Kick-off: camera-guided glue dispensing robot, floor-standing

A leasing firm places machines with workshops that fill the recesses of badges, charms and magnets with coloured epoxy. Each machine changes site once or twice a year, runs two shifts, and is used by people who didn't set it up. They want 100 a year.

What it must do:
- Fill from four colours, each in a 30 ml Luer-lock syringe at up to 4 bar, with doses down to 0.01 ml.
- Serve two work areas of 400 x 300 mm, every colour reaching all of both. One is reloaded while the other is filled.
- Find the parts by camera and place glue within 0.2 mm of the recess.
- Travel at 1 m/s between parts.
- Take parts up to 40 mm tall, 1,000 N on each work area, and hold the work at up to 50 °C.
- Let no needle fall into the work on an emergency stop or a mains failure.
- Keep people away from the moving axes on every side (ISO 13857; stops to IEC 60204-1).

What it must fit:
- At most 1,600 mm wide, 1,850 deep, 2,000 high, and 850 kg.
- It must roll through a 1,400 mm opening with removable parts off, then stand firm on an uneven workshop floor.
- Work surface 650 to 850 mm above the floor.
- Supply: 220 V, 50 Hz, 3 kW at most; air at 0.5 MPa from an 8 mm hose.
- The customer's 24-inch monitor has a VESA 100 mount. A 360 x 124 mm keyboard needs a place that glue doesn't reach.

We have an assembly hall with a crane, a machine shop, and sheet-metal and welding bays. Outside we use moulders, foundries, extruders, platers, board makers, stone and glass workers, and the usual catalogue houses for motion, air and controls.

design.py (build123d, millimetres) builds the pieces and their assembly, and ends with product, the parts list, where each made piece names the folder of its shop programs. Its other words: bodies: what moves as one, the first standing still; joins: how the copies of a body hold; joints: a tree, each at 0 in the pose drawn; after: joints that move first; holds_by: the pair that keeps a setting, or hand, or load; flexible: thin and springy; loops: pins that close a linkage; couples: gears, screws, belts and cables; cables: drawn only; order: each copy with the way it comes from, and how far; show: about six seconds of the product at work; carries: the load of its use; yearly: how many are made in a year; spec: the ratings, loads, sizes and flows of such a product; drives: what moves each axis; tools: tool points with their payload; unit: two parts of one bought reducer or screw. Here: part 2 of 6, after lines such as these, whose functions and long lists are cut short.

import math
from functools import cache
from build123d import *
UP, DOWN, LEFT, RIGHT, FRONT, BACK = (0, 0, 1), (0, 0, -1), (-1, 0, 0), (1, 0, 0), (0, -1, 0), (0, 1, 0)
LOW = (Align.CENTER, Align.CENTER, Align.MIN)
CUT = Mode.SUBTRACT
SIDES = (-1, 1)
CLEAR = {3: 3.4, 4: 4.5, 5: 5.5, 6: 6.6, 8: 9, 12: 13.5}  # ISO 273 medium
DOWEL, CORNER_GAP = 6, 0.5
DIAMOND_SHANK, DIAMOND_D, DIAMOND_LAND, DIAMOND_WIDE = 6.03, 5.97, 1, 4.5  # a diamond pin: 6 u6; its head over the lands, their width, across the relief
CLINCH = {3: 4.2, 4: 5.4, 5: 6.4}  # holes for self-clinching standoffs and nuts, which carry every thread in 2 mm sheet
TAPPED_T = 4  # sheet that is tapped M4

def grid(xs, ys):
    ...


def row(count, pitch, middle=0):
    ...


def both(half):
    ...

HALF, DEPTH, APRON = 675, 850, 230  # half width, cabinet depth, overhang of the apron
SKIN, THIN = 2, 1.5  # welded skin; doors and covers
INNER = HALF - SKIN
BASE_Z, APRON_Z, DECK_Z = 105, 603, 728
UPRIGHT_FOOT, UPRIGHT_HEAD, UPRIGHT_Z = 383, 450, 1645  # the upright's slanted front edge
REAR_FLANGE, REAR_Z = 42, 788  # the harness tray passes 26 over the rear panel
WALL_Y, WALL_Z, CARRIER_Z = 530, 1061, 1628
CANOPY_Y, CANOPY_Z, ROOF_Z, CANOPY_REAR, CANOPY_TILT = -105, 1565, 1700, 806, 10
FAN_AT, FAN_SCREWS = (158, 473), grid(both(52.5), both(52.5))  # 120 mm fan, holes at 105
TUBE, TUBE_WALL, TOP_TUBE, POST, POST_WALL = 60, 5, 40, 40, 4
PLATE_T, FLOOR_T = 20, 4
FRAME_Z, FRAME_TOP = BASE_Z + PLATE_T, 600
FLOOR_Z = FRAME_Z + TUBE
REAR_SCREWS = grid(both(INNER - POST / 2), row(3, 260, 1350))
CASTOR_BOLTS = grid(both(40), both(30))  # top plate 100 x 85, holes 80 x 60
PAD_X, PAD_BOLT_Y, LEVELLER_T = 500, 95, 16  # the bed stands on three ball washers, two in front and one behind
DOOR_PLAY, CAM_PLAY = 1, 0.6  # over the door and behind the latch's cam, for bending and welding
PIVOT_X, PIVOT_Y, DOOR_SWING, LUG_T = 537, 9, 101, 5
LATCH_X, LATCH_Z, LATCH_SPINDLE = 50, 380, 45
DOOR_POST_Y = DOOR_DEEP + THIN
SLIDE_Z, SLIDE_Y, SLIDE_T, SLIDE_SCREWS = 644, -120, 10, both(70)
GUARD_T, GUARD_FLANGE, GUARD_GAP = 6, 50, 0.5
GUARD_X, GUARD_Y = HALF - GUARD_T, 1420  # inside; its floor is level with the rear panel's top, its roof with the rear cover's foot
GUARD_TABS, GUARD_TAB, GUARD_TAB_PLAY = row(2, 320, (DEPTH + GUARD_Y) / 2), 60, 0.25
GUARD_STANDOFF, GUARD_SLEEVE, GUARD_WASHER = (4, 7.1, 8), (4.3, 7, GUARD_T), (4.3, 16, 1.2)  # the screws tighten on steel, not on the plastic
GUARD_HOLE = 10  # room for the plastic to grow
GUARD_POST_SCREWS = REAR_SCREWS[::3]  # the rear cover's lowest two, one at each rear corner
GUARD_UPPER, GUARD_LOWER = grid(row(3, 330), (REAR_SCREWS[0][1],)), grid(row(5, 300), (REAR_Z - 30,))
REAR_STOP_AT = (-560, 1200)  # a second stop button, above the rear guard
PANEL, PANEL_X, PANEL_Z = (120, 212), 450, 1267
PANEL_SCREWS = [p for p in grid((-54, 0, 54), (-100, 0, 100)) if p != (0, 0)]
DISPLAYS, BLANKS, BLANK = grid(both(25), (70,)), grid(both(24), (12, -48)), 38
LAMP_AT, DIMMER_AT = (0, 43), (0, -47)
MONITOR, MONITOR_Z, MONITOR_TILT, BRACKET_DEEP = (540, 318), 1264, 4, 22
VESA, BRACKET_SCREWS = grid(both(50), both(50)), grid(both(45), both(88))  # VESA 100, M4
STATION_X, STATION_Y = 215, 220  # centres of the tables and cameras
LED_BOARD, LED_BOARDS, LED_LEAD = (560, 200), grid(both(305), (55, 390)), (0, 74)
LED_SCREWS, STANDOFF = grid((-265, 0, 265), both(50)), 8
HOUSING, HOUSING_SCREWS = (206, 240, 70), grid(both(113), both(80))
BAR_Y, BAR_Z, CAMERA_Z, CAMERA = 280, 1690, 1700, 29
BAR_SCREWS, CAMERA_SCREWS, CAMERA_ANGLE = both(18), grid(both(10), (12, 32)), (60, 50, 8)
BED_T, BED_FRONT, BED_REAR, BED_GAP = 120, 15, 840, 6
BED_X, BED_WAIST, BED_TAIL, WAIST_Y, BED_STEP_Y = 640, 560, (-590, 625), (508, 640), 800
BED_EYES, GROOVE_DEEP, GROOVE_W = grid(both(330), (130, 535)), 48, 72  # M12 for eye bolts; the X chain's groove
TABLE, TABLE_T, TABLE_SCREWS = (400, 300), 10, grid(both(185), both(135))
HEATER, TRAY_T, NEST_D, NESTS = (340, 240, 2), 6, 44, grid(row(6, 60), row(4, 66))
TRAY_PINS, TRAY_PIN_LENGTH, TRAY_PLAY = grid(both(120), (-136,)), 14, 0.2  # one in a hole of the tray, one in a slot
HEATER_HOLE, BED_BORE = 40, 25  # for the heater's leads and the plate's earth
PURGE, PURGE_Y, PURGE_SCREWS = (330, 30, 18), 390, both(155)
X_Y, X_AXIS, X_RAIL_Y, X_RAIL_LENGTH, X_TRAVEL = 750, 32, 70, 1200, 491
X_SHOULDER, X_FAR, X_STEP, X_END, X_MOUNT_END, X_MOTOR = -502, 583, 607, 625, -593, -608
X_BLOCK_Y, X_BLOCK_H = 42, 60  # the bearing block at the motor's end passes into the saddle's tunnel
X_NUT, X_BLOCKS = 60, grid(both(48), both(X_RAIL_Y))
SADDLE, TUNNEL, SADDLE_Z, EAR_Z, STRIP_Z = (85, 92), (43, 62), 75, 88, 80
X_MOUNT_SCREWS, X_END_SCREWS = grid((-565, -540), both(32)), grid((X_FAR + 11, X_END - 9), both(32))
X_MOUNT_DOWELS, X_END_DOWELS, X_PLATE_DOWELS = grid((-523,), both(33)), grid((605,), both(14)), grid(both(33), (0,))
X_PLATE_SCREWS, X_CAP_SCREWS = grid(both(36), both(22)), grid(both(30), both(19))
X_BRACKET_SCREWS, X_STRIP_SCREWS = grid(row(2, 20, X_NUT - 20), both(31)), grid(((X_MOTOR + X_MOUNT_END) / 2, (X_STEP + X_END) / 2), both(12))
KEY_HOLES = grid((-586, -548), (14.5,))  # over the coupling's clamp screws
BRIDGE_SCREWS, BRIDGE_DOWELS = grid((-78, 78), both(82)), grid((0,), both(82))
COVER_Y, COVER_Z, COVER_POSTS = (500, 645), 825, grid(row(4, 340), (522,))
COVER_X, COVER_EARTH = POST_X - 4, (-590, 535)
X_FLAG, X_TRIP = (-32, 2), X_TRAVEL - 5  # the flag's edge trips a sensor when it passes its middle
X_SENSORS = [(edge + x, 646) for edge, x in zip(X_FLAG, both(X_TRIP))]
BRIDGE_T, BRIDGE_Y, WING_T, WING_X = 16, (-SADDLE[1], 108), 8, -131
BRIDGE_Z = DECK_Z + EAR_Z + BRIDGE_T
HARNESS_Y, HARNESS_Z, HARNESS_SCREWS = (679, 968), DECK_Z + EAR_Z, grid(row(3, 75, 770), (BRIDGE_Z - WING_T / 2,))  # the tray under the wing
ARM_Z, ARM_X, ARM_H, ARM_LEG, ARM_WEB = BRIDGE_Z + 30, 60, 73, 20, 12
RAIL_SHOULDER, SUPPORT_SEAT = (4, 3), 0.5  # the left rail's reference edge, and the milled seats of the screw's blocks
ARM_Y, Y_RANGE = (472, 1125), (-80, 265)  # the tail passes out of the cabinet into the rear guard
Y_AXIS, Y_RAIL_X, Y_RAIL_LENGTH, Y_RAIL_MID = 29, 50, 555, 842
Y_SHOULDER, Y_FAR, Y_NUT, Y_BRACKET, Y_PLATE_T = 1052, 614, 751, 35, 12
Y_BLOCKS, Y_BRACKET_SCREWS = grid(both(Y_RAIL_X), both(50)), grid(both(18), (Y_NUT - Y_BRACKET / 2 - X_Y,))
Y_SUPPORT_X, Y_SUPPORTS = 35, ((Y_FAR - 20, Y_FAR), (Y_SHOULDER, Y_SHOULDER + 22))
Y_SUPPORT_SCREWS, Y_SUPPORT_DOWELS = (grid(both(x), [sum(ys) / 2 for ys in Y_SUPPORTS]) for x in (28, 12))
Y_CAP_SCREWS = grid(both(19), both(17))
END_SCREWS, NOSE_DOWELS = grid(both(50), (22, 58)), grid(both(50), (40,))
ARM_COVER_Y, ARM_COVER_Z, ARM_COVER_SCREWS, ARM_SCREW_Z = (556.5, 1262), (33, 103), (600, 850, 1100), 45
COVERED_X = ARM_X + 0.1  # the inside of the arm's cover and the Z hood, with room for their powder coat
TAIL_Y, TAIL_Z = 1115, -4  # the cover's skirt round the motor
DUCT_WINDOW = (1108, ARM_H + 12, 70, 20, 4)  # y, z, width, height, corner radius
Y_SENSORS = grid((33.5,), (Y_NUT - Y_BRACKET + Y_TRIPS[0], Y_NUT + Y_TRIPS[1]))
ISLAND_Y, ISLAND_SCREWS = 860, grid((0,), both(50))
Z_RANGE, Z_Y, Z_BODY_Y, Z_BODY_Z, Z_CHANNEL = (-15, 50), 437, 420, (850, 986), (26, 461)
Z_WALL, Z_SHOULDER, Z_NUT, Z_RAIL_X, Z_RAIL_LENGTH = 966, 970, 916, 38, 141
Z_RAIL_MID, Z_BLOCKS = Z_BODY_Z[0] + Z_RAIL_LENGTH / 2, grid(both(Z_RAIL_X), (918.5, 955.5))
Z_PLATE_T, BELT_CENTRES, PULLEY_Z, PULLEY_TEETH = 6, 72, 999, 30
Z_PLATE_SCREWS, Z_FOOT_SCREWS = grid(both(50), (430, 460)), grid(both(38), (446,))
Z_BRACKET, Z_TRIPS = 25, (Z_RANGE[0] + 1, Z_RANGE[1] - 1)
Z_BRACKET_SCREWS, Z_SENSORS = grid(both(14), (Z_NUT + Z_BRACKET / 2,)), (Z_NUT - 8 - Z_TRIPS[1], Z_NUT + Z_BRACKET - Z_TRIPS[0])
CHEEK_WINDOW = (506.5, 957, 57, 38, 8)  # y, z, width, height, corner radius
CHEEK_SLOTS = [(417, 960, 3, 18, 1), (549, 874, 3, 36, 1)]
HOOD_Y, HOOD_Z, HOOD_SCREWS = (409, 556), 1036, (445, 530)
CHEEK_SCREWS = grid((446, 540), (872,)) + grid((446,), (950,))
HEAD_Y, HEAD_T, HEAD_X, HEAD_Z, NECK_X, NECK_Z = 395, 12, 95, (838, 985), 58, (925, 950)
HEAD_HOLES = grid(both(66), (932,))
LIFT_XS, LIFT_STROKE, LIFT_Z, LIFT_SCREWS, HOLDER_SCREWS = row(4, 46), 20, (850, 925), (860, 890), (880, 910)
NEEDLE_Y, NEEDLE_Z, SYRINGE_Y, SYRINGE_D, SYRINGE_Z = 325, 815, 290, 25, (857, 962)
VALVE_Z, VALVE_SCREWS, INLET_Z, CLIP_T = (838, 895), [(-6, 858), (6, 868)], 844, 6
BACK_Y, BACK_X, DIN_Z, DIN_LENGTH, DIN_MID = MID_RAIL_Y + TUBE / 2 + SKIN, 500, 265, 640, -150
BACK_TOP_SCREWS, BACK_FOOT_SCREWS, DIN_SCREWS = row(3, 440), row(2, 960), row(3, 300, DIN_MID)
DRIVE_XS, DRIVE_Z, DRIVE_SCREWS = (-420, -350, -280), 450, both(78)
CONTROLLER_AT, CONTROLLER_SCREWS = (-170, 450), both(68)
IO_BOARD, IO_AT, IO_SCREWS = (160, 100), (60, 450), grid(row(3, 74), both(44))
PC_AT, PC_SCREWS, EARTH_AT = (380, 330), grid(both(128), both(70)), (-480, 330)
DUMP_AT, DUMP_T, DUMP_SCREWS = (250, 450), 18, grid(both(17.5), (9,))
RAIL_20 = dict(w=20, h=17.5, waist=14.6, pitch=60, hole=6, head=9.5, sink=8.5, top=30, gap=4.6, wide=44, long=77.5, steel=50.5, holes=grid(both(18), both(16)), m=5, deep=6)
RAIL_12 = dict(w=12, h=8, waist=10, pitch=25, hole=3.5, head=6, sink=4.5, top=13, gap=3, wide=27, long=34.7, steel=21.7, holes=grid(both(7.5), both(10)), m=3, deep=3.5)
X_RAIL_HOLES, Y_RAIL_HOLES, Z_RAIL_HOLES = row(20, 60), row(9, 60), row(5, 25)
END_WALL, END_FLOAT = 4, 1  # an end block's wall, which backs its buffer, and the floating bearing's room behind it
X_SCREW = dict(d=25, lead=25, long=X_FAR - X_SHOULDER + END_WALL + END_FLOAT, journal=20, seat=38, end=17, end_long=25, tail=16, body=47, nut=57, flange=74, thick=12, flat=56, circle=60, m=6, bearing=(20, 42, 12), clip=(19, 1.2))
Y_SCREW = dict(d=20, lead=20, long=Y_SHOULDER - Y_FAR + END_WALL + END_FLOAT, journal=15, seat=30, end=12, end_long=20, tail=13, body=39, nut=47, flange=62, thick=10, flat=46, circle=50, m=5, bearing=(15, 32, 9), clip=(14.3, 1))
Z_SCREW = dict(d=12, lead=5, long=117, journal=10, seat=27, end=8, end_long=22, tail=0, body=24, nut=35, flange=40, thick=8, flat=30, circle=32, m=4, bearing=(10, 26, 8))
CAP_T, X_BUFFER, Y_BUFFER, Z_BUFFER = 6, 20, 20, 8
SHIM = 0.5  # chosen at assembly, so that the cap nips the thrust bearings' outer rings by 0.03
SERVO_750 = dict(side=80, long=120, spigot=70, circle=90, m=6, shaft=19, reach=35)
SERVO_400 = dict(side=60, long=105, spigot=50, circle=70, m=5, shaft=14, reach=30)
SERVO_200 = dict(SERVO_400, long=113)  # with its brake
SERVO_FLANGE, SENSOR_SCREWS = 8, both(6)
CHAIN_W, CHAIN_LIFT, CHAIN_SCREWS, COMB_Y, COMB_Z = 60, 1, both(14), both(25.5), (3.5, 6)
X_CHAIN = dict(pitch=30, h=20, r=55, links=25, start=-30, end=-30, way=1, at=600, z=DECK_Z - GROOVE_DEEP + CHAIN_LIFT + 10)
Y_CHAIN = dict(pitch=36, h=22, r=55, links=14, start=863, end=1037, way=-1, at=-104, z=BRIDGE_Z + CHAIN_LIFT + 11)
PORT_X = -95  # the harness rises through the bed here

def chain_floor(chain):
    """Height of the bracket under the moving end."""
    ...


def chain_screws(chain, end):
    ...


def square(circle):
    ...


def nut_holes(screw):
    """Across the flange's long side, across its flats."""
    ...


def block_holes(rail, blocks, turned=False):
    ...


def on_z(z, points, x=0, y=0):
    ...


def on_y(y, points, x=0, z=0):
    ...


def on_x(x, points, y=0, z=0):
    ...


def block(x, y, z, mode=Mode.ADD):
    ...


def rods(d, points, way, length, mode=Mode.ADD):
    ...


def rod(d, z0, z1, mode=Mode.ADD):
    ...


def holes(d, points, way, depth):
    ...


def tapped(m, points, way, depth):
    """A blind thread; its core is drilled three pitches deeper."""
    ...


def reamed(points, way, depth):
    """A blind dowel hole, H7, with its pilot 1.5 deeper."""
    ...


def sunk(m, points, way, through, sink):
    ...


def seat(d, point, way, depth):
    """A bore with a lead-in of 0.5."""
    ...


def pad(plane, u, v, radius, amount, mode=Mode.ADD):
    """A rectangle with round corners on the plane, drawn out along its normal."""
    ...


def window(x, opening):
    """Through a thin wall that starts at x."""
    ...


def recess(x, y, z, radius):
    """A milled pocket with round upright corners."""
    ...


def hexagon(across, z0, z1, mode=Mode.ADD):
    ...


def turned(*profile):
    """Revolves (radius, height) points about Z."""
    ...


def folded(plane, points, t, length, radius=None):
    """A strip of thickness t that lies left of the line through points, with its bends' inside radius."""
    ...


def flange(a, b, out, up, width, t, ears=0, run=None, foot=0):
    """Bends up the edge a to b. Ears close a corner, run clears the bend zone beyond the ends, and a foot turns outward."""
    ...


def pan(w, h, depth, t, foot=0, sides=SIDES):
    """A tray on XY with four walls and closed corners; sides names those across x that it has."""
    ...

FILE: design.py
def make_rear_cover():
    with BuildPart() as part:
        folded(Plane.YZ.offset(5 - INNER), [(THIN, WALL_Z), (THIN, UPRIGHT_Z + THIN + 1), (CANOPY_REAR - DEPTH + 1, UPRIGHT_Z + THIN + 1)], THIN, 2 * INNER - 10)
        holes(CLEAR[4], on_y(0, REAR_SCREWS), BACK, THIN)
        holes(22.3, on_y(0, [REAR_STOP_AT]), BACK, THIN)
        holes(GUARD_STANDOFF[1], on_y(0, GUARD_UPPER), BACK, THIN)
        for x in row(9, 22):
            pad(Plane.XZ, (x - 3, x + 3), (1480, 1560), 2.5, -THIN, CUT)
    return part.part


def make_rear_guard():
    """A hat section round the arm's tail, with a flange on the rear cover, one on the rear panel, and tabs for its ends."""
    cover = DEPTH + THIN
    with BuildPart() as part:
        folded(Plane.YZ.offset(-GUARD_X), [(cover, WALL_Z + GUARD_FLANGE), (cover, WALL_Z), (GUARD_Y, WALL_Z), (GUARD_Y, REAR_Z), (DEPTH, REAR_Z), (DEPTH, REAR_Z - GUARD_FLANGE)], GUARD_T, 2 * GUARD_X)
        for y, z in grid(GUARD_TABS, (REAR_Z - GUARD_T, WALL_Z)):
            block(both(HALF), row(2, GUARD_TAB, y), (z, z + GUARD_T))
        holes(GUARD_HOLE, on_y(cover, GUARD_UPPER + GUARD_POST_SCREWS) + on_y(DEPTH, GUARD_LOWER), BACK, GUARD_T)
    return part.part


def make_rear_guard_end():
    front, rear, low, top = DEPTH + THIN + GUARD_GAP, GUARD_Y + GUARD_T, REAR_Z - GUARD_T, WALL_Z + GUARD_T
    with BuildPart() as part:
        with BuildSketch(Plane.YZ) as outline:
            Polygon((front, low), (rear, low), (rear, top), (front, top), align=None)
            fillet(outline.vertices().group_by(Axis.X)[-1], 2 * GUARD_T)
            with Locations(*grid(GUARD_TABS, (low, top))):
                Rectangle(GUARD_TAB + 2 * GUARD_TAB_PLAY, 2 * (GUARD_T + GUARD_TAB_PLAY), mode=CUT)
        extrude(amount=GUARD_T, dir=RIGHT)
    return part.part


def make_camera_housing():
    with BuildPart() as part:
        pan(*HOUSING, THIN, foot=18)
        holes(CLEAR[4], on_z(HOUSING[2], HOUSING_SCREWS), DOWN, THIN)
    return part.part


def make_camera_bracket():
    """A length of angle; its origin is on the camera's axis, at the top of the bar."""
    face, (w, h, wall) = CAMERA / 2, CAMERA_ANGLE
    with BuildPart() as part:
        block(both(28), (face, face + w), (0, wall))
        block(both(28), (face, face + wall), (0, h))
        holes(CLEAR[4], on_z(0, grid(BAR_SCREWS, (BAR_Y - STATION_Y,))), UP, wall)
        holes(CLEAR[3], on_y(face, CAMERA_SCREWS, 0, CAMERA_Z - BAR_Z), BACK, wall)
    return part.part


def wall_panel():
    pad(Plane.XY, both(PANEL[0] / 2), both(PANEL[1] / 2), 3, THIN)
    holes(CLEAR[3], on_z(0, PANEL_SCREWS), UP, THIN)


def make_heater_panel():
    with BuildPart() as part:
        wall_panel()
        for x, y in DISPLAYS:  # IEC 61554 cut-out for 48 x 24
            block((x - 22.5, x + 22.5), (y - 11.1, y + 11.1), (0, THIN), CUT)
        with BuildSketch(Plane.XY.offset(THIN)):  # scored outlines of four spare cut-outs
            with Locations(*BLANKS):
                Rectangle(BLANK + 0.2, BLANK + 0.2)
                Rectangle(BLANK - 0.2, BLANK - 0.2, mode=CUT)
        extrude(amount=-0.3, mode=CUT)
    return part.part


def make_light_panel():
    with BuildPart() as part:
        wall_panel()
        holes(16.2, on_z(0, [LAMP_AT, DIMMER_AT]), UP, THIN)
    return part.part


MONITOR_FACE = Plane((0, -BRACKET_DEEP, 0), x_dir=RIGHT, z_dir=(0, -math.cos(math.radians(MONITOR_TILT)), -math.sin(math.radians(MONITOR_TILT))))


def make_monitor_bracket():
    lean = 72 * math.tan(math.radians(MONITOR_TILT))
    with BuildPart() as part:
        folded(Plane.YZ.offset(-65), [(-SKIN, 102), (-SKIN, 72), (-BRACKET_DEEP - lean, 72), (lean - BRACKET_DEEP, -72), (-SKIN, -72), (-SKIN, -102)], SKIN, 130)
        holes(CLINCH[5], on_y(0, BRACKET_SCREWS), FRONT, SKIN)
        holes(CLEAR[4], [MONITOR_FACE.from_local_coords(p) for p in VESA], -MONITOR_FACE.z_dir, SKIN + 0.1)
    return part.part


def make_electrical_plate():
    foot = FLOOR_Z + FLOOR_T
    with BuildPart() as part:
        folded(Plane.YZ.offset(-BACK_X), [(-SKIN, FRAME_TOP - 4), (-SKIN, foot), (28, foot)], SKIN, 2 * BACK_X)
        holes(CLEAR[4], on_z(foot, grid(BACK_FOOT_SCREWS, (16,))), UP, SKIN)
        holes(CLEAR[6], on_y(0, grid(BACK_TOP_SCREWS, (FRAME_TOP - TOP_TUBE / 2,))), FRONT, SKIN)
        holes(CLINCH[4], on_y(0, PLATE_NUTS), FRONT, SKIN)
        holes(CLINCH[3], on_y(0, IO_SCREWS, *IO_AT) + on_y(0, DUMP_SCREWS, *DUMP_AT), FRONT, SKIN)
    return part.part


PLATE_THREADS = grid(DRIVE_XS, [DRIVE_Z + z for z in DRIVE_SCREWS]) + grid(CONTROLLER_AT[:1], [CONTROLLER_AT[1] + z for z in CONTROLLER_SCREWS])
PLATE_NUTS = PLATE_THREADS + grid(DIN_SCREWS, (DIN_Z,)) + [EARTH_AT]


def bare_board(size, places):
    with BuildPart() as part:
        Box(*size, 1.6, align=LOW)
        holes(3.2, on_z(0, places), UP, 1.6)
    return part.part


def make_led_board():
    return bare_board(LED_BOARD, LED_SCREWS)


def make_io_board():
    return bare_board(IO_BOARD, IO_SCREWS)


# ---------------------------------------------------------------- tables
HEATER_BED = (both(HEATER[0] / 2 + 16), both(HEATER[1] / 2 + 10), (0, TABLE_T))  # a window, which leaves 8 of air under the mat
TRAY_SLOT = (row(2, 9, TRAY_PINS[1][0]), row(2, DOWEL + TRAY_PLAY, TRAY_PINS[1][1]), (0, TRAY_T))
PURGE_WELL = (both(PURGE[0] / 2 - 20), both(PURGE[1] / 2 - 3), (4, PURGE[2]))


def make_table_base():
    with BuildPart() as part:
        pad(Plane.XY, both(TABLE[0] / 2), both(TABLE[1] / 2), 3, TABLE_T)
        recess(*HEATER_BED, 30)
        holes(CLEAR[6], on_z(0, TABLE_SCREWS), UP, TABLE_T)
    return part.part


def make_table_plate():
    with BuildPart() as part:
        pad(Plane.XY, both(TABLE[0] / 2), both(TABLE[1] / 2), 3, TABLE_T)
        sunk(6, on_z(TABLE_T, TABLE_SCREWS), DOWN, TABLE_T, 6.5)
        holes(DOWEL, on_z(0, TRAY_PINS), UP, TABLE_T)
        tapped(4, [(0, 0, 0)], UP, 5.6)  # earth
    return part.part


def make_tray():
    """Of aluminium like the table: it passes the heat on and stays flat."""
    with BuildPart() as part:
        pad(Plane.XY, both(TABLE[0] / 2 - 4), both(TABLE[1] / 2 - 4), 4, TRAY_T)
        holes(NEST_D, on_z(TRAY_T, NESTS), DOWN, 1)
        holes(DOWEL + TRAY_PLAY, on_z(0, TRAY_PINS[:1]), UP, TRAY_T)
        recess(*TRAY_SLOT, 3)
    return part.part


def make_purge_tray():
    w, d, h = PURGE
    with BuildPart() as part:
        Box(w, d, h, align=LOW)
        recess(*PURGE_WELL, 7)
        sunk(4, on_z(h, grid(PURGE_SCREWS, (0,))), DOWN, h, 6)
    return part.part


# ---------------------------------------------------------------- X axis
X_LANTERN = ((X_MOUNT_END - 20, X_SHOULDER - 2 * X_SCREW["bearing"][2] - 4), both(24), (8, X_BLOCK_H))
X_END_STEP = ((X_FAR - 20, X_STEP), both(X_BLOCK_Y + 20), (X_BLOCK_H, STRIP_Z + 20))


def make_x_mount():
    """Fixed bearing housing and coupling lantern."""
    d, outer, wide = X_SCREW["bearing"]
    with BuildPart() as part:
        block((X_MOUNT_END, X_SHOULDER), both(X_BLOCK_Y), (0, X_BLOCK_H))
        recess(*X_LANTERN, 8.5)
        seat(outer, (X_SHOULDER, 0, X_AXIS), LEFT, 2 * wide + SHIM)
        holes(outer - 6, [(X_SHOULDER, 0, X_AXIS)], LEFT, 2 * wide + 10)
        tapped(4, on_x(X_SHOULDER, X_CAP_SCREWS, 0, X_AXIS), LEFT, 10)
        tapped(5, on_x(X_MOUNT_END, X_PLATE_SCREWS, 0, X_AXIS), RIGHT, 12)
        reamed(on_x(X_MOUNT_END, X_PLATE_DOWELS, 0, X_AXIS), RIGHT, 10)
        sunk(6, on_z(X_BLOCK_H, X_MOUNT_SCREWS), DOWN, X_BLOCK_H, X_BLOCK_H - 38)
        reamed(on_z(0, X_MOUNT_DOWELS), UP, 9)
    return part.part


def motor_seat(servo, thick, opening):
    """Register and threads for a servo's flange, which lies on z = thick."""
    holes(opening, [(0, 0, 0)], UP, thick)
    seat(servo["spigot"], (0, 0, thick), DOWN, 4)
    holes(servo["m"], on_z(0, square(servo["circle"])), UP, thick)


def make_x_motor_plate():
    thick, top = X_MOUNT_END - X_MOTOR, STRIP_Z - X_AXIS
    with BuildPart() as part:
        block(both(45), (-45, top), (0, thick))
        motor_seat(SERVO_750, thick, 46)
        sunk(5, on_z(thick, X_PLATE_SCREWS), DOWN, thick, 9.5)
        reamed(on_z(0, X_PLATE_DOWELS), UP, 7)
        tapped(4, [(y, top, X_MOUNT_END - x) for x, y in X_STRIP_SCREWS if x < 0], FRONT, 8)
    return part.part


def bearing_cap(half, screw, places):
    with BuildPart() as part:
        pad(Plane.XY, both(half[0]), both(half[1]), 4, CAP_T)
        holes(screw["bearing"][1] - 6, [(0, 0, 0)], UP, CAP_T)
        holes(CLEAR[4], on_z(0, places), UP, CAP_T)
    return part.part


def make_x_bearing_cap():
    return bearing_cap((38, 27), X_SCREW, X_CAP_SCREWS)


def make_x_end_block():
    """Stepped, so that the saddle passes over it while the buffer gives."""
    with BuildPart() as part:
        block((X_FAR, X_END), both(X_BLOCK_Y), (0, STRIP_Z))
        seat(X_SCREW["bearing"][1], (X_END, 0, X_AXIS), LEFT, X_END - X_FAR - END_WALL)
        holes(X_SCREW["d"] + 2, [(X_END, 0, X_AXIS)], LEFT, X_END - X_FAR)
        sunk(6, on_z(STRIP_Z, X_END_SCREWS), DOWN, STRIP_Z, STRIP_Z - 38)
        block(*X_END_STEP, CUT)
        reamed(on_z(0, X_END_DOWELS), UP, 9)
        tapped(4, on_z(STRIP_Z, [p for p in X_STRIP_SCREWS if p[0] > 0]), DOWN, 8)
    return part.part


def make_x_nut_bracket():
    top = TUNNEL[1] - X_AXIS
    with BuildPart() as part:
        block((-40, 0), both(38), (-29, top))
        seat(X_SCREW["body"] + 0.1, (0, 0, 0), LEFT, 40)
        tapped(6, on_x(0, nut_holes(X_SCREW)), LEFT, 15)
        tapped(5, on_z(top, X_BRACKET_SCREWS, -X_NUT), DOWN, 8.5)
    return part.part


X_ARM_SCREWS, STRIP_WAY, LIP_Z = grid((-22, -8), (40,)), (61, 72), SADDLE_Z - 8


def make_saddle():
    under = RAIL_20["top"]
    with BuildPart() as part:
        block(both(SADDLE[0]), both(SADDLE[1]), (under, EAR_Z))
        block(both(SADDLE[0]), both(TUNNEL[0]), (under, TUNNEL[1]), CUT)
        block(both(SADDLE[0]), both(STRIP_WAY[1]), (SADDLE_Z, EAR_Z), CUT)
        for s in SIDES:  # grooves for the lips of the cover strip
            block(both(SADDLE[0]), [s * y for y in STRIP_WAY], (LIP_Z, SADDLE_Z), CUT)
        sunk(5, on_z(EAR_Z, block_holes(RAIL_20, X_BLOCKS)), DOWN, EAR_Z - under, EAR_Z - under - 25)
        sunk(5, on_z(SADDLE_Z, X_BRACKET_SCREWS), DOWN, SADDLE_Z - TUNNEL[1], 7.5)
        tapped(5, on_z(EAR_Z, BRIDGE_SCREWS), DOWN, 12)
        reamed(on_z(EAR_Z, BRIDGE_DOWELS), DOWN, 10)
        tapped(4, on_y(-SADDLE[1], X_ARM_SCREWS), BACK, 8)
    return part.part


def make_x_chain_arm():
    """Carries the chain's moving end; its foot trips the limit sensors."""
    top = chain_floor(X_CHAIN) - DECK_Z
    with BuildPart() as part:
        folded(Plane.YZ.offset(X_FLAG[0]), [(-SADDLE[1], 2), (-SADDLE[1], top), (X_CHAIN["at"] - X_Y - 26, top)], TAPPED_T, X_FLAG[1] - X_FLAG[0])
        holes(CLEAR[4], on_y(-SADDLE[1], X_ARM_SCREWS), FRONT, TAPPED_T)
        holes(4, on_z(top, chain_screws(X_CHAIN, "end"), 0, -X_Y), DOWN, TAPPED_T)
    return part.part


def make_x_cover():
    with BuildPart() as part:
        top = COVER_Z - DECK_Z
        folded(Plane.YZ.offset(-COVER_X), [(COVER_Y[1], top), (COVER_Y[0], top), (COVER_Y[0], 1)], SKIN, 2 * COVER_X)
        holes(CLEAR[5], on_z(top, COVER_POSTS), DOWN, SKIN)
        holes(CLINCH[4], on_z(top, [COVER_EARTH]), DOWN, SKIN)
    return part.part


POST_D, POST_H, POST_STUD, POST_RELIEF = 14, COVER_Z - SKIN - DECK_Z, 12, (3.8, 2)


def make_cover_post():
    """An M5 stud below, an M5 thread in its top."""
    r, (neck, wide) = POST_D / 2, POST_RELIEF
    with BuildPart() as part:
        turned((0, -POST_STUD), (1.9, -POST_STUD), (2.5, 0.6 - POST_STUD), (2.5, -wide), (neck / 2, -wide), (neck / 2, 0), (r - 0.5, 0), (r, 0.5), (r, POST_H - 0.5), (r - 0.5, POST_H), (0, POST_H))
        tapped(5, [(0, 0, POST_H)], DOWN, 12)
    return part.part


def make_x_cover_strip():
    with BuildPart() as part:
        folded(Plane.YZ.offset(X_MOTOR), [(69, -10.5), (69, THIN), (-69, THIN), (-69, -10.5)], THIN, X_END - X_MOTOR)
        holes(7, on_z(0, KEY_HOLES), UP, THIN)
        holes(CLEAR[4], on_z(0, X_STRIP_SCREWS), UP, THIN)
    return part.part


# ---------------------------------------------------------------- Y arm
def make_bridge():
    with BuildPart() as part:
        block((WING_X, SADDLE[0]), BRIDGE_Y, (0, BRIDGE_T))
        block((WING_X, -SADDLE[0]), BRIDGE_Y, (0, BRIDGE_T - WING_T), CUT)
        sunk(5, on_z(0, block_holes(RAIL_20, Y_BLOCKS, True) + Y_BRACKET_SCREWS), UP, BRIDGE_T, 5.5)
        sunk(5, on_z(BRIDGE_T, BRIDGE_SCREWS), DOWN, BRIDGE_T, 6)
        holes(DOWEL, on_z(0, BRIDGE_DOWELS), UP, BRIDGE_T)
        holes(4, on_z(BRIDGE_T, chain_screws(Y_CHAIN, "start"), 0, -X_Y), DOWN, BRIDGE_T)
        tapped(3, on_x(WING_X, HARNESS_SCREWS, -X_Y, BRIDGE_T - BRIDGE_Z), RIGHT, 8)
    return part.part


def make_harness_tray():
    """With the bridge's wing it makes a closed duct from one chain to the other."""
    x, low = WING_X - THIN, HARNESS_Z - THIN
    with BuildPart() as part:
        folded(Plane.XZ.offset(-HARNESS_Y[1]), [(x, BRIDGE_Z), (x, low), (-SADDLE[0] - 0.5, low)], THIN, HARNESS_Y[1] - HARNESS_Y[0])
        holes(CLEAR[3], on_x(x, HARNESS_SCREWS), RIGHT, THIN)
    return part.part


LEG_IN, WEB_Z = ARM_X - ARM_LEG, ARM_H - ARM_WEB
ARM_SECTION = [(-ARM_X, 0), (-LEG_IN, 0), (-LEG_IN, -RAIL_SHOULDER[1]), (RAIL_SHOULDER[0] - LEG_IN, -RAIL_SHOULDER[1]), (RAIL_SHOULDER[0] - LEG_IN, WEB_Z),
               (LEG_IN, WEB_Z), (LEG_IN, 0), (ARM_X, 0), (ARM_X, ARM_H), (-ARM_X, ARM_H)]
ARM_NOTCH = ((RAIL_SHOULDER[0] + 1 - LEG_IN, LEG_IN - 1), (ARM_Y[0] - 20, 560), (WEB_Z, ARM_H))  # room for the Z motor
ARM_SEATS = [(both(Y_SUPPORT_X + 0.5), (front - 9, rear + 9), (WEB_Z, WEB_Z + SUPPORT_SEAT)) for front, rear in Y_SUPPORTS]
Y_HOLDER_Y = (Y_CHAIN["end"] - 29, Y_CHAIN["end"] + 11)
Y_HOLDER_SCREWS = tuple(row(2, 20, sum(Y_HOLDER_Y) / 2))


def make_arm():
    """An extruded channel, open below, with the rails under its legs."""
    with BuildPart() as part:
        with BuildSketch(Plane.XZ.offset(-ARM_Y[0])):
            Polygon(*ARM_SECTION, align=None)
        extrude(amount=ARM_Y[1] - ARM_Y[0], dir=BACK)
        for pocket in (ARM_NOTCH, *ARM_SEATS):
            recess(*pocket, 8.5)
        tapped(5, on_z(0, grid(both(Y_RAIL_X), [Y_RAIL_MID + y for y in Y_RAIL_HOLES])), UP, 13)
        sunk(6, on_z(ARM_H, Y_SUPPORT_SCREWS), DOWN, ARM_WEB, 6.5)
        holes(DOWEL, on_z(ARM_H, Y_SUPPORT_DOWELS), DOWN, ARM_WEB)
        holes(4, on_z(ARM_H, ISLAND_SCREWS, 0, ISLAND_Y), DOWN, ARM_WEB)
        for x, y in Y_SENSORS:
            holes(3, on_z(ARM_H, grid((0,), SENSOR_SCREWS), x, y), DOWN, ARM_WEB)
            holes(10, [(x, y + 25, ARM_H)], DOWN, ARM_WEB)
        for y, way in zip(ARM_Y, (BACK, FRONT)):
            tapped(5, on_y(y, END_SCREWS), way, 13)
            holes(DOWEL, on_y(y, NOSE_DOWELS), way, 11)
        for s in SIDES:
            tapped(4, on_x(s * ARM_X, grid(ARM_COVER_SCREWS + Y_HOLDER_SCREWS * (s < 0), (ARM_SCREW_Z,)) + [(y, z - ARM_Z) for y, z in CHEEK_SCREWS if y > ARM_Y[0]]), (-s, 0, 0), 8.5)
    return part.part


def y_support(front, rear):
    top = WEB_Z + SUPPORT_SEAT - Y_AXIS
    block(both(Y_SUPPORT_X), (0, rear - front), (-25, top))
    tapped(6, [(x, y - front, top) for x, y in Y_SUPPORT_SCREWS if front < y < rear], DOWN, 13)
    reamed([(x, y - front, top) for x, y in Y_SUPPORT_DOWELS if front < y < rear], DOWN, 8)


def make_y_fixed_block():
    d, outer, wide = Y_SCREW["bearing"]
    with BuildPart() as part:
        y_support(*Y_SUPPORTS[1])
        seat(outer, (0, 0, 0), BACK, 2 * wide + SHIM)
        holes(outer - 4, [(0, 0, 0)], BACK, 22)
        tapped(4, on_y(0, Y_CAP_SCREWS), BACK, 10)
    return part.part


def make_y_end_block():
    front, rear = Y_SUPPORTS[0]
    with BuildPart() as part:
        y_support(front, rear)
        seat(Y_SCREW["bearing"][1], (0, 0, 0), BACK, rear - front - END_WALL)
        holes(Y_SCREW["d"] + 2, [(0, 0, 0)], BACK, rear - front)
    return part.part


def make_y_bearing_cap():
    return bearing_cap((26, 24), Y_SCREW, Y_CAP_SCREWS)


def make_y_nut_bracket():
    foot = BRIDGE_Z - ARM_Z - Y_AXIS
    with BuildPart() as part:
        block(both(26), (-Y_BRACKET, 0), (foot, 29))
        seat(Y_SCREW["body"] + 0.1, (0, 0, 0), FRONT, Y_BRACKET)
        tapped(5, on_y(0, [(v, u) for u, v in nut_holes(Y_SCREW)]), FRONT, 12)
        tapped(5, on_z(foot, Y_BRACKET_SCREWS, 0, X_Y - Y_NUT), UP, 12)
    return part.part


def make_y_motor_plate():
    with BuildPart() as part:
        block(both(ARM_X), (-33, ARM_H - Y_AXIS), (0, Y_PLATE_T))
        motor_seat(SERVO_400, Y_PLATE_T, 38)
        sunk(5, on_z(Y_PLATE_T, END_SCREWS, 0, -Y_AXIS), DOWN, Y_PLATE_T, 5.5)
        holes(DOWEL, on_z(0, NOSE_DOWELS, 0, -Y_AXIS), UP, Y_PLATE_T)
    return part.part


def make_arm_cover():
    x, (low, top), (front, rear) = COVERED_X + THIN, ARM_COVER_Z, ARM_COVER_Y
    with BuildPart() as part:
        block(both(x), ARM_COVER_Y, (top - THIN, top))
        flange((2 * THIN - x, rear, top), (x - 2 * THIN, rear, top), BACK, DOWN, top - TAIL_Z, THIN, ears=THIN - CORNER_GAP)
        for s in SIDES:
            flange((s * x, front, top), (s * x, rear - 2 * THIN, top), (s, 0, 0), DOWN, top - low, THIN)
            block((s * COVERED_X, s * x), (TAIL_Y, rear - 2 * THIN), (TAIL_Z, low))
            holes(CLEAR[4], on_x(s * x, grid(ARM_COVER_SCREWS + Y_HOLDER_SCREWS * (s < 0), (ARM_SCREW_Z,))), (-s, 0, 0), THIN)
        window(-x, DUCT_WINDOW)  # the harness comes in here
    return part.part


def make_y_chain_arm():
    x, top = -COVERED_X - THIN, chain_floor(Y_CHAIN) - ARM_Z
    with BuildPart() as part:
        folded(Plane.XZ.offset(-Y_HOLDER_Y[1]), [(x, ARM_SCREW_Z - 9), (x, top), (Y_CHAIN["at"] - 26, top)], TAPPED_T, Y_HOLDER_Y[1] - Y_HOLDER_Y[0])
        holes(CLEAR[4], on_x(x, grid(Y_HOLDER_SCREWS, (ARM_SCREW_Z,))), LEFT, TAPPED_T)
        holes(4, on_z(top, chain_screws(Y_CHAIN, "end")), DOWN, TAPPED_T)
    return part.part


# ---------------------------------------------------------------- Z axis and head; their heights count from the floor
def make_z_body():
    front, rear, (low, top), web = Z_BODY_Y - Z_Y, ARM_Y[0] - Z_Y, Z_BODY_Z, Z_CHANNEL[1] - Z_Y
    d, outer, wide = Z_SCREW["bearing"]
    with BuildPart() as part:
        block(both(ARM_X), (front, rear), Z_BODY_Z)
        pad(Plane.XZ.offset(-web), both(Z_CHANNEL[0]), (low - 20, Z_WALL), 6.5, web - front, CUT)
        seat(outer, (0, 0, top), DOWN, 2 * wide + SHIM)
        holes(Z_SCREW["d"] + 2, [(0, 0, top)], DOWN, top - Z_WALL + 1)  # the wall under the bearings backs the whole buffer
        tapped(3, on_y(front, grid(both(Z_RAIL_X), [Z_RAIL_MID + z for z in Z_RAIL_HOLES])), BACK, 8)
        sunk(5, on_y(front, END_SCREWS, 0, ARM_Z), BACK, rear - front, rear - front - 15)
        reamed(on_y(rear, NOSE_DOWELS, 0, ARM_Z), FRONT, 10)
        tapped(5, on_z(top, Z_PLATE_SCREWS, 0, -Z_Y), DOWN, 12)
        tapped(4, on_z(low, Z_FOOT_SCREWS, 0, -Z_Y), UP, 9)
        holes(3, on_y(web, grid(SENSOR_SCREWS, Z_SENSORS)), BACK, rear - web)
        holes(7, on_y(web, grid((20,), Z_SENSORS)), BACK, rear - web)
        for s in SIDES:
            tapped(4, on_x(s * ARM_X, [p for p in CHEEK_SCREWS if p[0] < ARM_Y[0]], -Z_Y), (-s, 0, 0), 8.5)
    return part.part


def make_z_motor_plate():
    """Clamps the screw's bearings, and carries the motor on slots that tighten the belt."""
    with BuildPart() as part:
        block(both(ARM_X), (Z_BODY_Y - Z_Y, BELT_CENTRES + 36), (0, Z_PLATE_T))
        holes(21, [(0, 0, 0)], UP, Z_PLATE_T)
        with BuildSketch():
            with Locations((0, BELT_CENTRES)):
                SlotCenterToCenter(3, SERVO_200["spigot"] + 0.2, rotation=90)
                with Locations(*square(SERVO_200["circle"])):
                    SlotCenterToCenter(3, CLEAR[5], rotation=90)
        extrude(amount=Z_PLATE_T, mode=CUT)
        holes(CLEAR[5], on_z(0, Z_PLATE_SCREWS, 0, -Z_Y), UP, Z_PLATE_T)
        for s in SIDES:
            tapped(3, on_x(s * ARM_X, grid(HOOD_SCREWS, (Z_PLATE_T / 2,)), -Z_Y), (-s, 0, 0), 6)
    return part.part

def make_z_foot():
    with BuildPart() as part:
        block(both(ARM_X), (Z_BODY_Y - Z_Y, ARM_Y[0] - Z_Y), (0, FLOOR_T))
        holes(CLEAR[4], on_z(0, Z_FOOT_SCREWS, 0, -Z_Y), UP, FLOOR_T)
    return part.part


def make_z_nut_bracket():
    face = HEAD_Y + HEAD_T - Z_Y
    with BuildPart() as part:
        block(both(22), (face, 15), (0, Z_BRACKET))
        seat(Z_SCREW["body"] + 0.1, (0, 0, 0), UP, Z_BRACKET)
        tapped(4, on_z(0, nut_holes(Z_SCREW)), UP, 10)
        tapped(5, on_y(face, Z_BRACKET_SCREWS, 0, -Z_NUT), BACK, 12)
    return part.part


def make_z_cheek():
    with BuildPart() as part:
        pad(Plane.YZ, HOOD_Y, (Z_BODY_Z[0] - FLOOR_T, Z_BODY_Z[1] - 3), 2, THIN)
        window(0, CHEEK_WINDOW)  # the air tubes come out here
        for slot in CHEEK_SLOTS:
            window(0, slot)
        holes(CLEAR[4], on_x(0, CHEEK_SCREWS), RIGHT, THIN)
    return part.part


def make_z_hood():
    x, (front, rear) = COVERED_X + THIN, HOOD_Y
    with BuildPart() as part:
        block(both(x), HOOD_Y, (-THIN, 0))
        flange((2 * THIN - x, front, 0), (x - 2 * THIN, front, 0), FRONT, DOWN, HOOD_Z - 992, THIN, ears=THIN - CORNER_GAP)
        flange((2 * THIN - x, rear, 0), (x - 2 * THIN, rear, 0), BACK, DOWN, HOOD_Z - ARM_Z - ARM_COVER_Z[1], THIN, ears=THIN - CORNER_GAP)
        for s in SIDES:
            flange((s * x, front + 2 * THIN, 0), (s * x, rear - 2 * THIN, 0), (s, 0, 0), DOWN, HOOD_Z - Z_BODY_Z[1] + 2.5, THIN, ears=2 * THIN)
            holes(CLEAR[3], on_x(s * x, grid(HOOD_SCREWS, (Z_BODY_Z[1] + Z_PLATE_T / 2 - HOOD_Z,))), (-s, 0, 0), THIN)
    return part.part


HEAD_SIDE = [(HEAD_X, HEAD_Z[0], 0), (HEAD_X, NECK_Z[0], 12), (NECK_X, NECK_Z[1], 12), (NECK_X, HEAD_Z[1], 0)]  # x, z, corner radius
HEAD_OUTLINE = HEAD_SIDE + [(-x, z, r) for x, z, r in HEAD_SIDE[::-1]]


def make_head_plate():
    with BuildPart() as part:
        with BuildSketch(Plane.XZ) as outline:
            Polygon(*[(x, z) for x, z, r in HEAD_OUTLINE], align=None)
            fillet(outline.vertices().filter_by_position(Axis.Y, *NECK_Z), HEAD_SIDE[1][2])
        extrude(amount=HEAD_T, dir=BACK)
        sunk(3, on_y(0, block_holes(RAIL_12, Z_BLOCKS, True)), BACK, HEAD_T, 5)
        sunk(5, on_y(0, Z_BRACKET_SCREWS), BACK, HEAD_T, 6)
        holes(4, on_y(0, grid(LIFT_XS, LIFT_SCREWS)), BACK, HEAD_T)
        holes(CLEAR[6], on_y(0, HEAD_HOLES), BACK, HEAD_T)
    return part.part


def make_valve_holder():
    """Its origin is on the needle's axis."""
    with BuildPart() as part:
        block(both(12), (10, 30), (LIFT_Z[0], LIFT_Z[1] - 5))
        sunk(4, on_y(10, grid((0,), HOLDER_SCREWS)), BACK, 20, 8)
        tapped(3, on_y(10, VALVE_SCREWS), BACK, 7)
    return part.part


def make_syringe_clip():
    """A collar on the valve and a fork that steadies the barrel, which its Luer lock holds."""
    y = SYRINGE_Y - NEEDLE_Y
    with BuildPart() as part:
        with BuildSketch() as outline:
            with Locations((0, y)):
                Circle(SYRINGE_D / 2 + 4)
            with Locations((0, 9.5)):
                Rectangle(27, 40, align=(Align.CENTER, Align.MAX))
            with Locations((0, y)):
                Circle(SYRINGE_D / 2 + 0.25, mode=CUT)
                Rectangle(18, 20, align=(Align.CENTER, Align.MAX), mode=CUT)
            Circle(7.7, mode=CUT)
        extrude(amount=CLIP_T)
        holes(3, [(13.5, 0, CLIP_T / 2)], LEFT, 7)
    return part.part


# ---------------------------------------------------------------- bought: fasteners
SOCKET_HEADS = {3: (5.5, 2.5), 4: (7, 3), 5: (8.5, 4), 6: (10, 5), 8: (13, 6), 12: (18, 10)}  # ISO 4762: head, key
BUTTON_HEADS = {3: (5.7, 1.65, 2), 4: (7.6, 2.2, 2.5), 5: (9.5, 2.75, 3)}  # ISO 7380: head, height, key


def shank(m, length):
    tip = min(0.12 * m, 0.6)
    return [(0, -length), (m / 2 - tip, -length), (m / 2, tip - length), (m / 2, 0)]


@cache
def make_socket_screw(m, length):
    head, key = SOCKET_HEADS[m]
    with BuildPart() as part:
        turned(*shank(m, length), (head / 2, 0), (head / 2, 0.9 * m), (0.45 * head, m), (0, m))
        hexagon(key, 0.45 * m, m, CUT)
    return part.part


@cache
def make_button_screw(m, length):
    head, high, key = BUTTON_HEADS[m]
    with BuildPart() as part:
        turned(*shank(m, length), (head / 2, 0), (head / 2, 0.15 * high), (0.42 * head, 0.55 * high), (0.28 * head, high), (0, high))
        hexagon(key, 0.4 * high, high, CUT)
    return part.part


@cache
def make_set_screw(m, length):
    with BuildPart() as part:
        turned(*shank(m, length), (0, 0))
        hexagon(m / 2, -0.4 * m, 0, CUT)
    return part.part


@cache
def nut(m, across, high):
    with BuildPart() as part:
        hexagon(across, 0, high)
        rod(m, 0, high, CUT)
    return part.part


@cache
def ring(bore, outer, high):
    with BuildPart() as part:
        rod(outer, 0, high)
        rod(bore, 0, high, CUT)
    return part.part


def make_nylon_nut(m, across, high, collar):
    with BuildPart() as part:
        hexagon(across, 0, high)
        rod(0.92 * across, high, high + collar)
        rod(m, 0, high + collar, CUT)
    return part.part


@cache
def make_clinch_nut(m):
    body, high = {3: (6.3, 1.5), 4: (7.9, 2), 5: (8.7, 2)}[m]
    with BuildPart() as part:
        turned((m / 2, -0.9), (CLINCH[m] / 2, -0.9), (CLINCH[m] / 2, 0), (body / 2, 0), (body / 2, high), (m / 2, high))
    return part.part


def edge_trim(opening):
    """A rubber U-section round a window in the sheet that lies on z = 0."""
    w, h, radius = opening[2:]
    with BuildPart() as part:
        for z in (-1, THIN):
            pad(Plane.XY.offset(z), both(w / 2 + 2), both(h / 2 + 2), radius + 2, 1)
        pad(Plane.XY, both(w / 2), both(h / 2), radius, THIN)
        pad(Plane.XY.offset(-1), both(w / 2 - 1), both(h / 2 - 1), radius - 1, THIN + 2, CUT)
    return part.part


def make_chain_rivet():
    with BuildPart() as part:
        rod(7, 0, 1.5)
        fillet(part.edges().sort_by(Axis.Z)[-1], 1.2)
    return part.part


def make_chain_tie():
    with BuildPart() as part:
        block(both(2.4), both(COMB_Y[1] + 1.2), (-COMB_Z[0] - 1.2, COMB_Z[1] + 1.2))
        block(both(4), (COMB_Y[1] + 1.2, COMB_Y[1] + 4.4), (-1, 6))
        block(both(2.4), COMB_Y, (-COMB_Z[0], COMB_Z[1]), CUT)
    return part.part


RUBBER_GROMMET_HOLE = 25  # hole in the panel
RUBBER_GROMMET_T = 2  # panel thickness
RUBBER_GROMMET_BORE = 19  # bore, for the cable
RUBBER_GROMMET_OD = 31  # flange diameter
RUBBER_GROMMET_F = 2  # flange thickness, each side
RUBBER_GROMMET_H = 6  # height over all
RUBBER_GROMMET_SKIN = 0  # skin that closes the bore at the outer face, 0 if open


def make_rubber_grommet_grommet():
    with BuildPart() as grommet:
        with Locations((0, 0, RUBBER_GROMMET_F / 2), (0, 0, -RUBBER_GROMMET_T - RUBBER_GROMMET_F / 2)):
            Cylinder(RUBBER_GROMMET_OD / 2, RUBBER_GROMMET_F)
        fillet(grommet.edges(), 0.4 * RUBBER_GROMMET_F)
        with Locations((0, 0, -RUBBER_GROMMET_T / 2)):
            Cylinder(RUBBER_GROMMET_HOLE / 2, RUBBER_GROMMET_T)  # the groove that the panel sits in
        with Locations((0, 0, RUBBER_GROMMET_F - RUBBER_GROMMET_SKIN)):
            Cylinder(RUBBER_GROMMET_BORE / 2, RUBBER_GROMMET_H - RUBBER_GROMMET_SKIN, align=(Align.CENTER, Align.CENTER, Align.MAX), mode=Mode.SUBTRACT)
        rims = grommet.edges().filter_by(GeomType.CIRCLE).filter_by(lambda e: abs(e.radius - RUBBER_GROMMET_BORE / 2) < 0.01).sort_by(Axis.Z)
        fillet(rims[:1] if RUBBER_GROMMET_SKIN else rims, 0.2 * RUBBER_GROMMET_F)
    return grommet.part


def make_dowel(length=16):
    with BuildPart() as part:
        Cylinder(DOWEL / 2, length, align=LOW)
        chamfer(part.edges().filter_by(GeomType.CIRCLE), 0.5)
    return part.part


def make_diamond_pin(length=16):
    """A press-fit shank under a head that bears on two lands. Its x points to the round dowel, whose distance may then stray by 0.08."""
    with BuildPart() as part:
        turned((0, 0), (DOWEL / 2 - 0.5, 0), (DIAMOND_SHANK / 2, 0.5), (DIAMOND_SHANK / 2, length / 2), (DIAMOND_D / 2, length / 2), (DIAMOND_D / 2, length - 1), (DIAMOND_D / 2 - 0.5, length), (0, length))
        with BuildSketch(Plane.XY.offset(length / 2)):
            Circle(DOWEL)
            Polygon(*[(s * x, s * y) for s in SIDES for x, y in ((DIAMOND_WIDE / 2, 0), (DIAMOND_LAND / 2, DIAMOND_D / 2), (0, DOWEL / 2 + 0.5), (-DIAMOND_LAND / 2, DIAMOND_D / 2))], align=None, mode=CUT)
        extrude(amount=length / 2, mode=CUT)
    return part.part


def make_hinge_pin():
    """Its origin is the shoulder."""
    with BuildPart() as part:
        turned(*shank(5, LUG_T), (3, 0), (3, 5), (5, 5), (5, 8), (0, 8))
        hexagon(3, 6, 8, CUT)
    return part.part


# ---------------------------------------------------------------- bought: bed, feet and fittings
BED_THREADS = ([(5, p) for p in grid(X_RAIL_HOLES, [X_Y + y for y in both(X_RAIL_Y)]) + COVER_POSTS]
               + [(6, (x, X_Y + y)) for x, y in X_MOUNT_SCREWS + X_END_SCREWS]
               + [(6, (x + s * STATION_X, y + STATION_Y)) for s in SIDES for x, y in TABLE_SCREWS]
               + [(4, p) for p in grid(PURGE_SCREWS, (PURGE_Y,))]
               + [(3, (x + u, y)) for x, y in X_SENSORS for u in SENSOR_SCREWS])
BED_BOLTS, INSERT = grid(both(PAD_X), (PAD_BOLT_Y,)) + [(0, DEPTH - PAD_BOLT_Y)], 18
BED_DOWELS, GROOVE_SCREWS = on_z(0, X_MOUNT_DOWELS + X_END_DOWELS, 0, X_Y), on_z(-GROOVE_DEEP, chain_screws(X_CHAIN, "start"))


def make_bed():
    """Lapped black granite with bonded steel inserts and dowel bushes; its top is z = 0."""
    left, right = [[(s * BED_X, BED_FRONT), (s * BED_X, WAIST_Y[0]), (s * BED_WAIST, WAIST_Y[0]), (s * BED_WAIST, WAIST_Y[1])] for s in SIDES]
    tail = [(BED_X, WAIST_Y[1]), (BED_X, BED_STEP_Y), (BED_TAIL[1], BED_STEP_Y), (BED_TAIL[1], BED_REAR), (BED_TAIL[0], BED_REAR), (BED_TAIL[0], WAIST_Y[1])]
    groove = row(2, GROOVE_W, X_CHAIN["at"])
    with BuildPart() as part:
        with BuildSketch():
            Polygon(*right, *tail, *left[::-1], align=None)
        extrude(amount=BED_T, dir=DOWN)
        recess((PORT_X - 20, BED_WAIST + 20), groove, (-GROOVE_DEEP, 0), 10)
        recess((PORT_X - 20, PORT_X + 25), groove, (-BED_T, 0), 10)
        for size in (3, 4, 5, 6):
            holes(size, on_z(0, [p for m, p in BED_THREADS if m == size]), DOWN, INSERT)
        holes(4, GROOVE_SCREWS, DOWN, INSERT)
        holes(DOWEL, BED_DOWELS, DOWN, 8)
        holes(12, on_z(0, BED_EYES), DOWN, 30)
        holes(12, on_z(-BED_T, BED_BOLTS), UP, 30)
        holes(BED_BORE, on_z(0, grid(both(STATION_X), (STATION_Y,))), DOWN, BED_T)
    return part.part


def make_leveller():
    """Two discs with a ring of balls between them, which tilt 4 degrees; drawn as one"""
    middle = LEVELLER_T / 2
    with BuildPart() as part:
        turned((14.5, 0), (29, 0), (29, middle - 2), (26, middle - 1), (26, middle + 1), (29, middle + 2), (29, LEVELLER_T), (14.5, LEVELLER_T))
    return part.part


def make_foot():
    with BuildPart() as part:
        turned((0, 10), (55, 10), (55, 17), (50, 23), (22, 28), (15, 33), (14, 42), (10, 44), (10, 150), (0, 150))
    return part.part


def make_foot_pad():
    with BuildPart() as part:
        rod(108, 0, 10)
        fillet(part.edges().sort_by(Axis.Z)[0], 3)
    return part.part


def make_castor_plate():
    with BuildPart() as part:
        pad(Plane.XY, both(50), both(42.5), 8, -4)
        rod(44, -10, -4)
        holes(CLEAR[8], on_z(0, CASTOR_BOLTS), DOWN, 4)
    return part.part


CASTOR_AXLE = (22, -63.5)


def make_castor_fork():
    x, z = CASTOR_AXLE
    with BuildPart() as part:
        with BuildSketch(Plane.XZ):
            Polygon((-32, -14), (-22, -48), (x - 6, z - 10), (x + 8, z - 7), (x + 10, -34), (30, -14), align=None)
        extrude(amount=27, both=True)
        block((-40, 60), both(23), (-90, -19), CUT)
        rod(60, -19, -13)
        rod(44, -13, -10)
        holes(8.4, [(x, -27, z)], BACK, 54)
    return part.part


def make_castor_wheel():
    with BuildPart() as part:
        rods(75, [(CASTOR_AXLE[0], -22, CASTOR_AXLE[1])], BACK, 44)
        fillet(part.edges().filter_by(GeomType.CIRCLE), 5)
        rods(14, [(CASTOR_AXLE[0], -23, CASTOR_AXLE[1])], BACK, 46)  # the bearing sleeve
        holes(8.2, [(CASTOR_AXLE[0], -23, CASTOR_AXLE[1])], BACK, 46)
    return part.part


def make_latch():
    """The escutcheon lies on z = 0; spring claws hold it in the door."""
    with BuildPart() as part:
        pad(Plane.XY, both(16.5), both(70), 7, 5)
        block(both(12.5), both(60), (-14, 0))
        block(both(13.1), both(30), (-THIN - 3, -THIN))
        rods(17, [(0, -50, 5)], UP, 3)
        block(both(1), (-55, -45), (5, 8), CUT)  # keyway
        holes(8, [(0, 64, 5)], DOWN, 1.5)
        rods(7, [(0, 64, 3.5)], UP, 1.2)  # the top screw's head
        holes(10.2, [(0, LATCH_SPINDLE, 5)], DOWN, 19)
    return part.part


CAM_Z, CAM_T = -DOOR_POST_Y - FLOOR_T - CAM_PLAY, 3


def make_latch_handle():
    with BuildPart() as part:
        pad(Plane.XY.offset(5.1), both(10), (-35, LATCH_SPINDLE + 14), 6, 8)
        rods(10, [(0, LATCH_SPINDLE, 6)], DOWN, 21)
        rods(14, [(0, LATCH_SPINDLE, -14.1)], DOWN, -14.1 - CAM_Z)
        block(both(4), (LATCH_SPINDLE - 4, LATCH_SPINDLE + 4), (CAM_Z - CAM_T + 0.3, CAM_Z))
        holes(5, [(0, LATCH_SPINDLE, CAM_Z - CAM_T)], UP, 11)
    return part.part


def make_latch_cam():
    """On the handle's 8 mm square."""
    with BuildPart() as part:
        pad(Plane.XY, (-40, 9), both(9), 4, -CAM_T)
        block(both(4.05), both(4.05), (-CAM_T, 0), CUT)
    return part.part


def make_door_magnet():
    with BuildPart() as part:
        rod(16, 0, DOOR_POST_Y - THIN)
    return part.part


def make_slide_channel():
    """The fixed member lies along y, with its back on x = 0."""
    with BuildPart() as part:
        block((-8, 0), both(100), both(13.5))
        block((-8, -4), (-100, 98), both(8), CUT)
        block((-6.5, -4), (-100, 98), both(11), CUT)
        holes(4, on_x(0, grid(SLIDE_SCREWS, (0,))), LEFT, 4)
    return part.part


def make_slide_runner():
    with BuildPart() as part:
        block((-SLIDE_T, -5), (-100, 98), both(7.8))
        block((-6.4, -5), (-100, 98), both(10.9))
        holes(4, on_x(-SLIDE_T, grid(SLIDE_SCREWS, (0,))), RIGHT, 5)
    return part.part


def make_keyboard():
    with BuildPart() as part:
        pad(Plane.XY, both(180), both(62), 6, 12)
        with Locations(*on_z(12, grid(row(18, 19), row(5, 21)))):
            Box(16, 17, 5, align=LOW)
    return part.part


def make_fan():
    with BuildPart() as part:
        pad(Plane.XY, both(60), both(60), 7, 25)
        rod(116, 0, 25, CUT)
        rod(44, 2, 25)
        with PolarLocations(0, 4, 45):
            block((20, 60), both(2), (22, 25))
        with Locations((0, 0, 12)):
            with PolarLocations(37, 7):
                Box(36, 20, 1.5, rotation=(40, 0, 0))
        holes(4, on_z(0, FAN_SCREWS), UP, 12)
    return part.part


def make_fan_guard():
    with BuildPart() as part:
        pad(Plane.XY, both(63), both(63), 6, 10)
        with BuildSketch():
            for r in (54, 43, 32, 21):
                Circle(r)
                Circle(r - 7, mode=CUT)
            Rectangle(120, 5, rotation=45, mode=CUT)
            Rectangle(120, 5, rotation=-45, mode=CUT)
        extrude(amount=10, mode=CUT)
        sunk(4, on_z(10, FAN_SCREWS), DOWN, 10, 4)
    return part.part
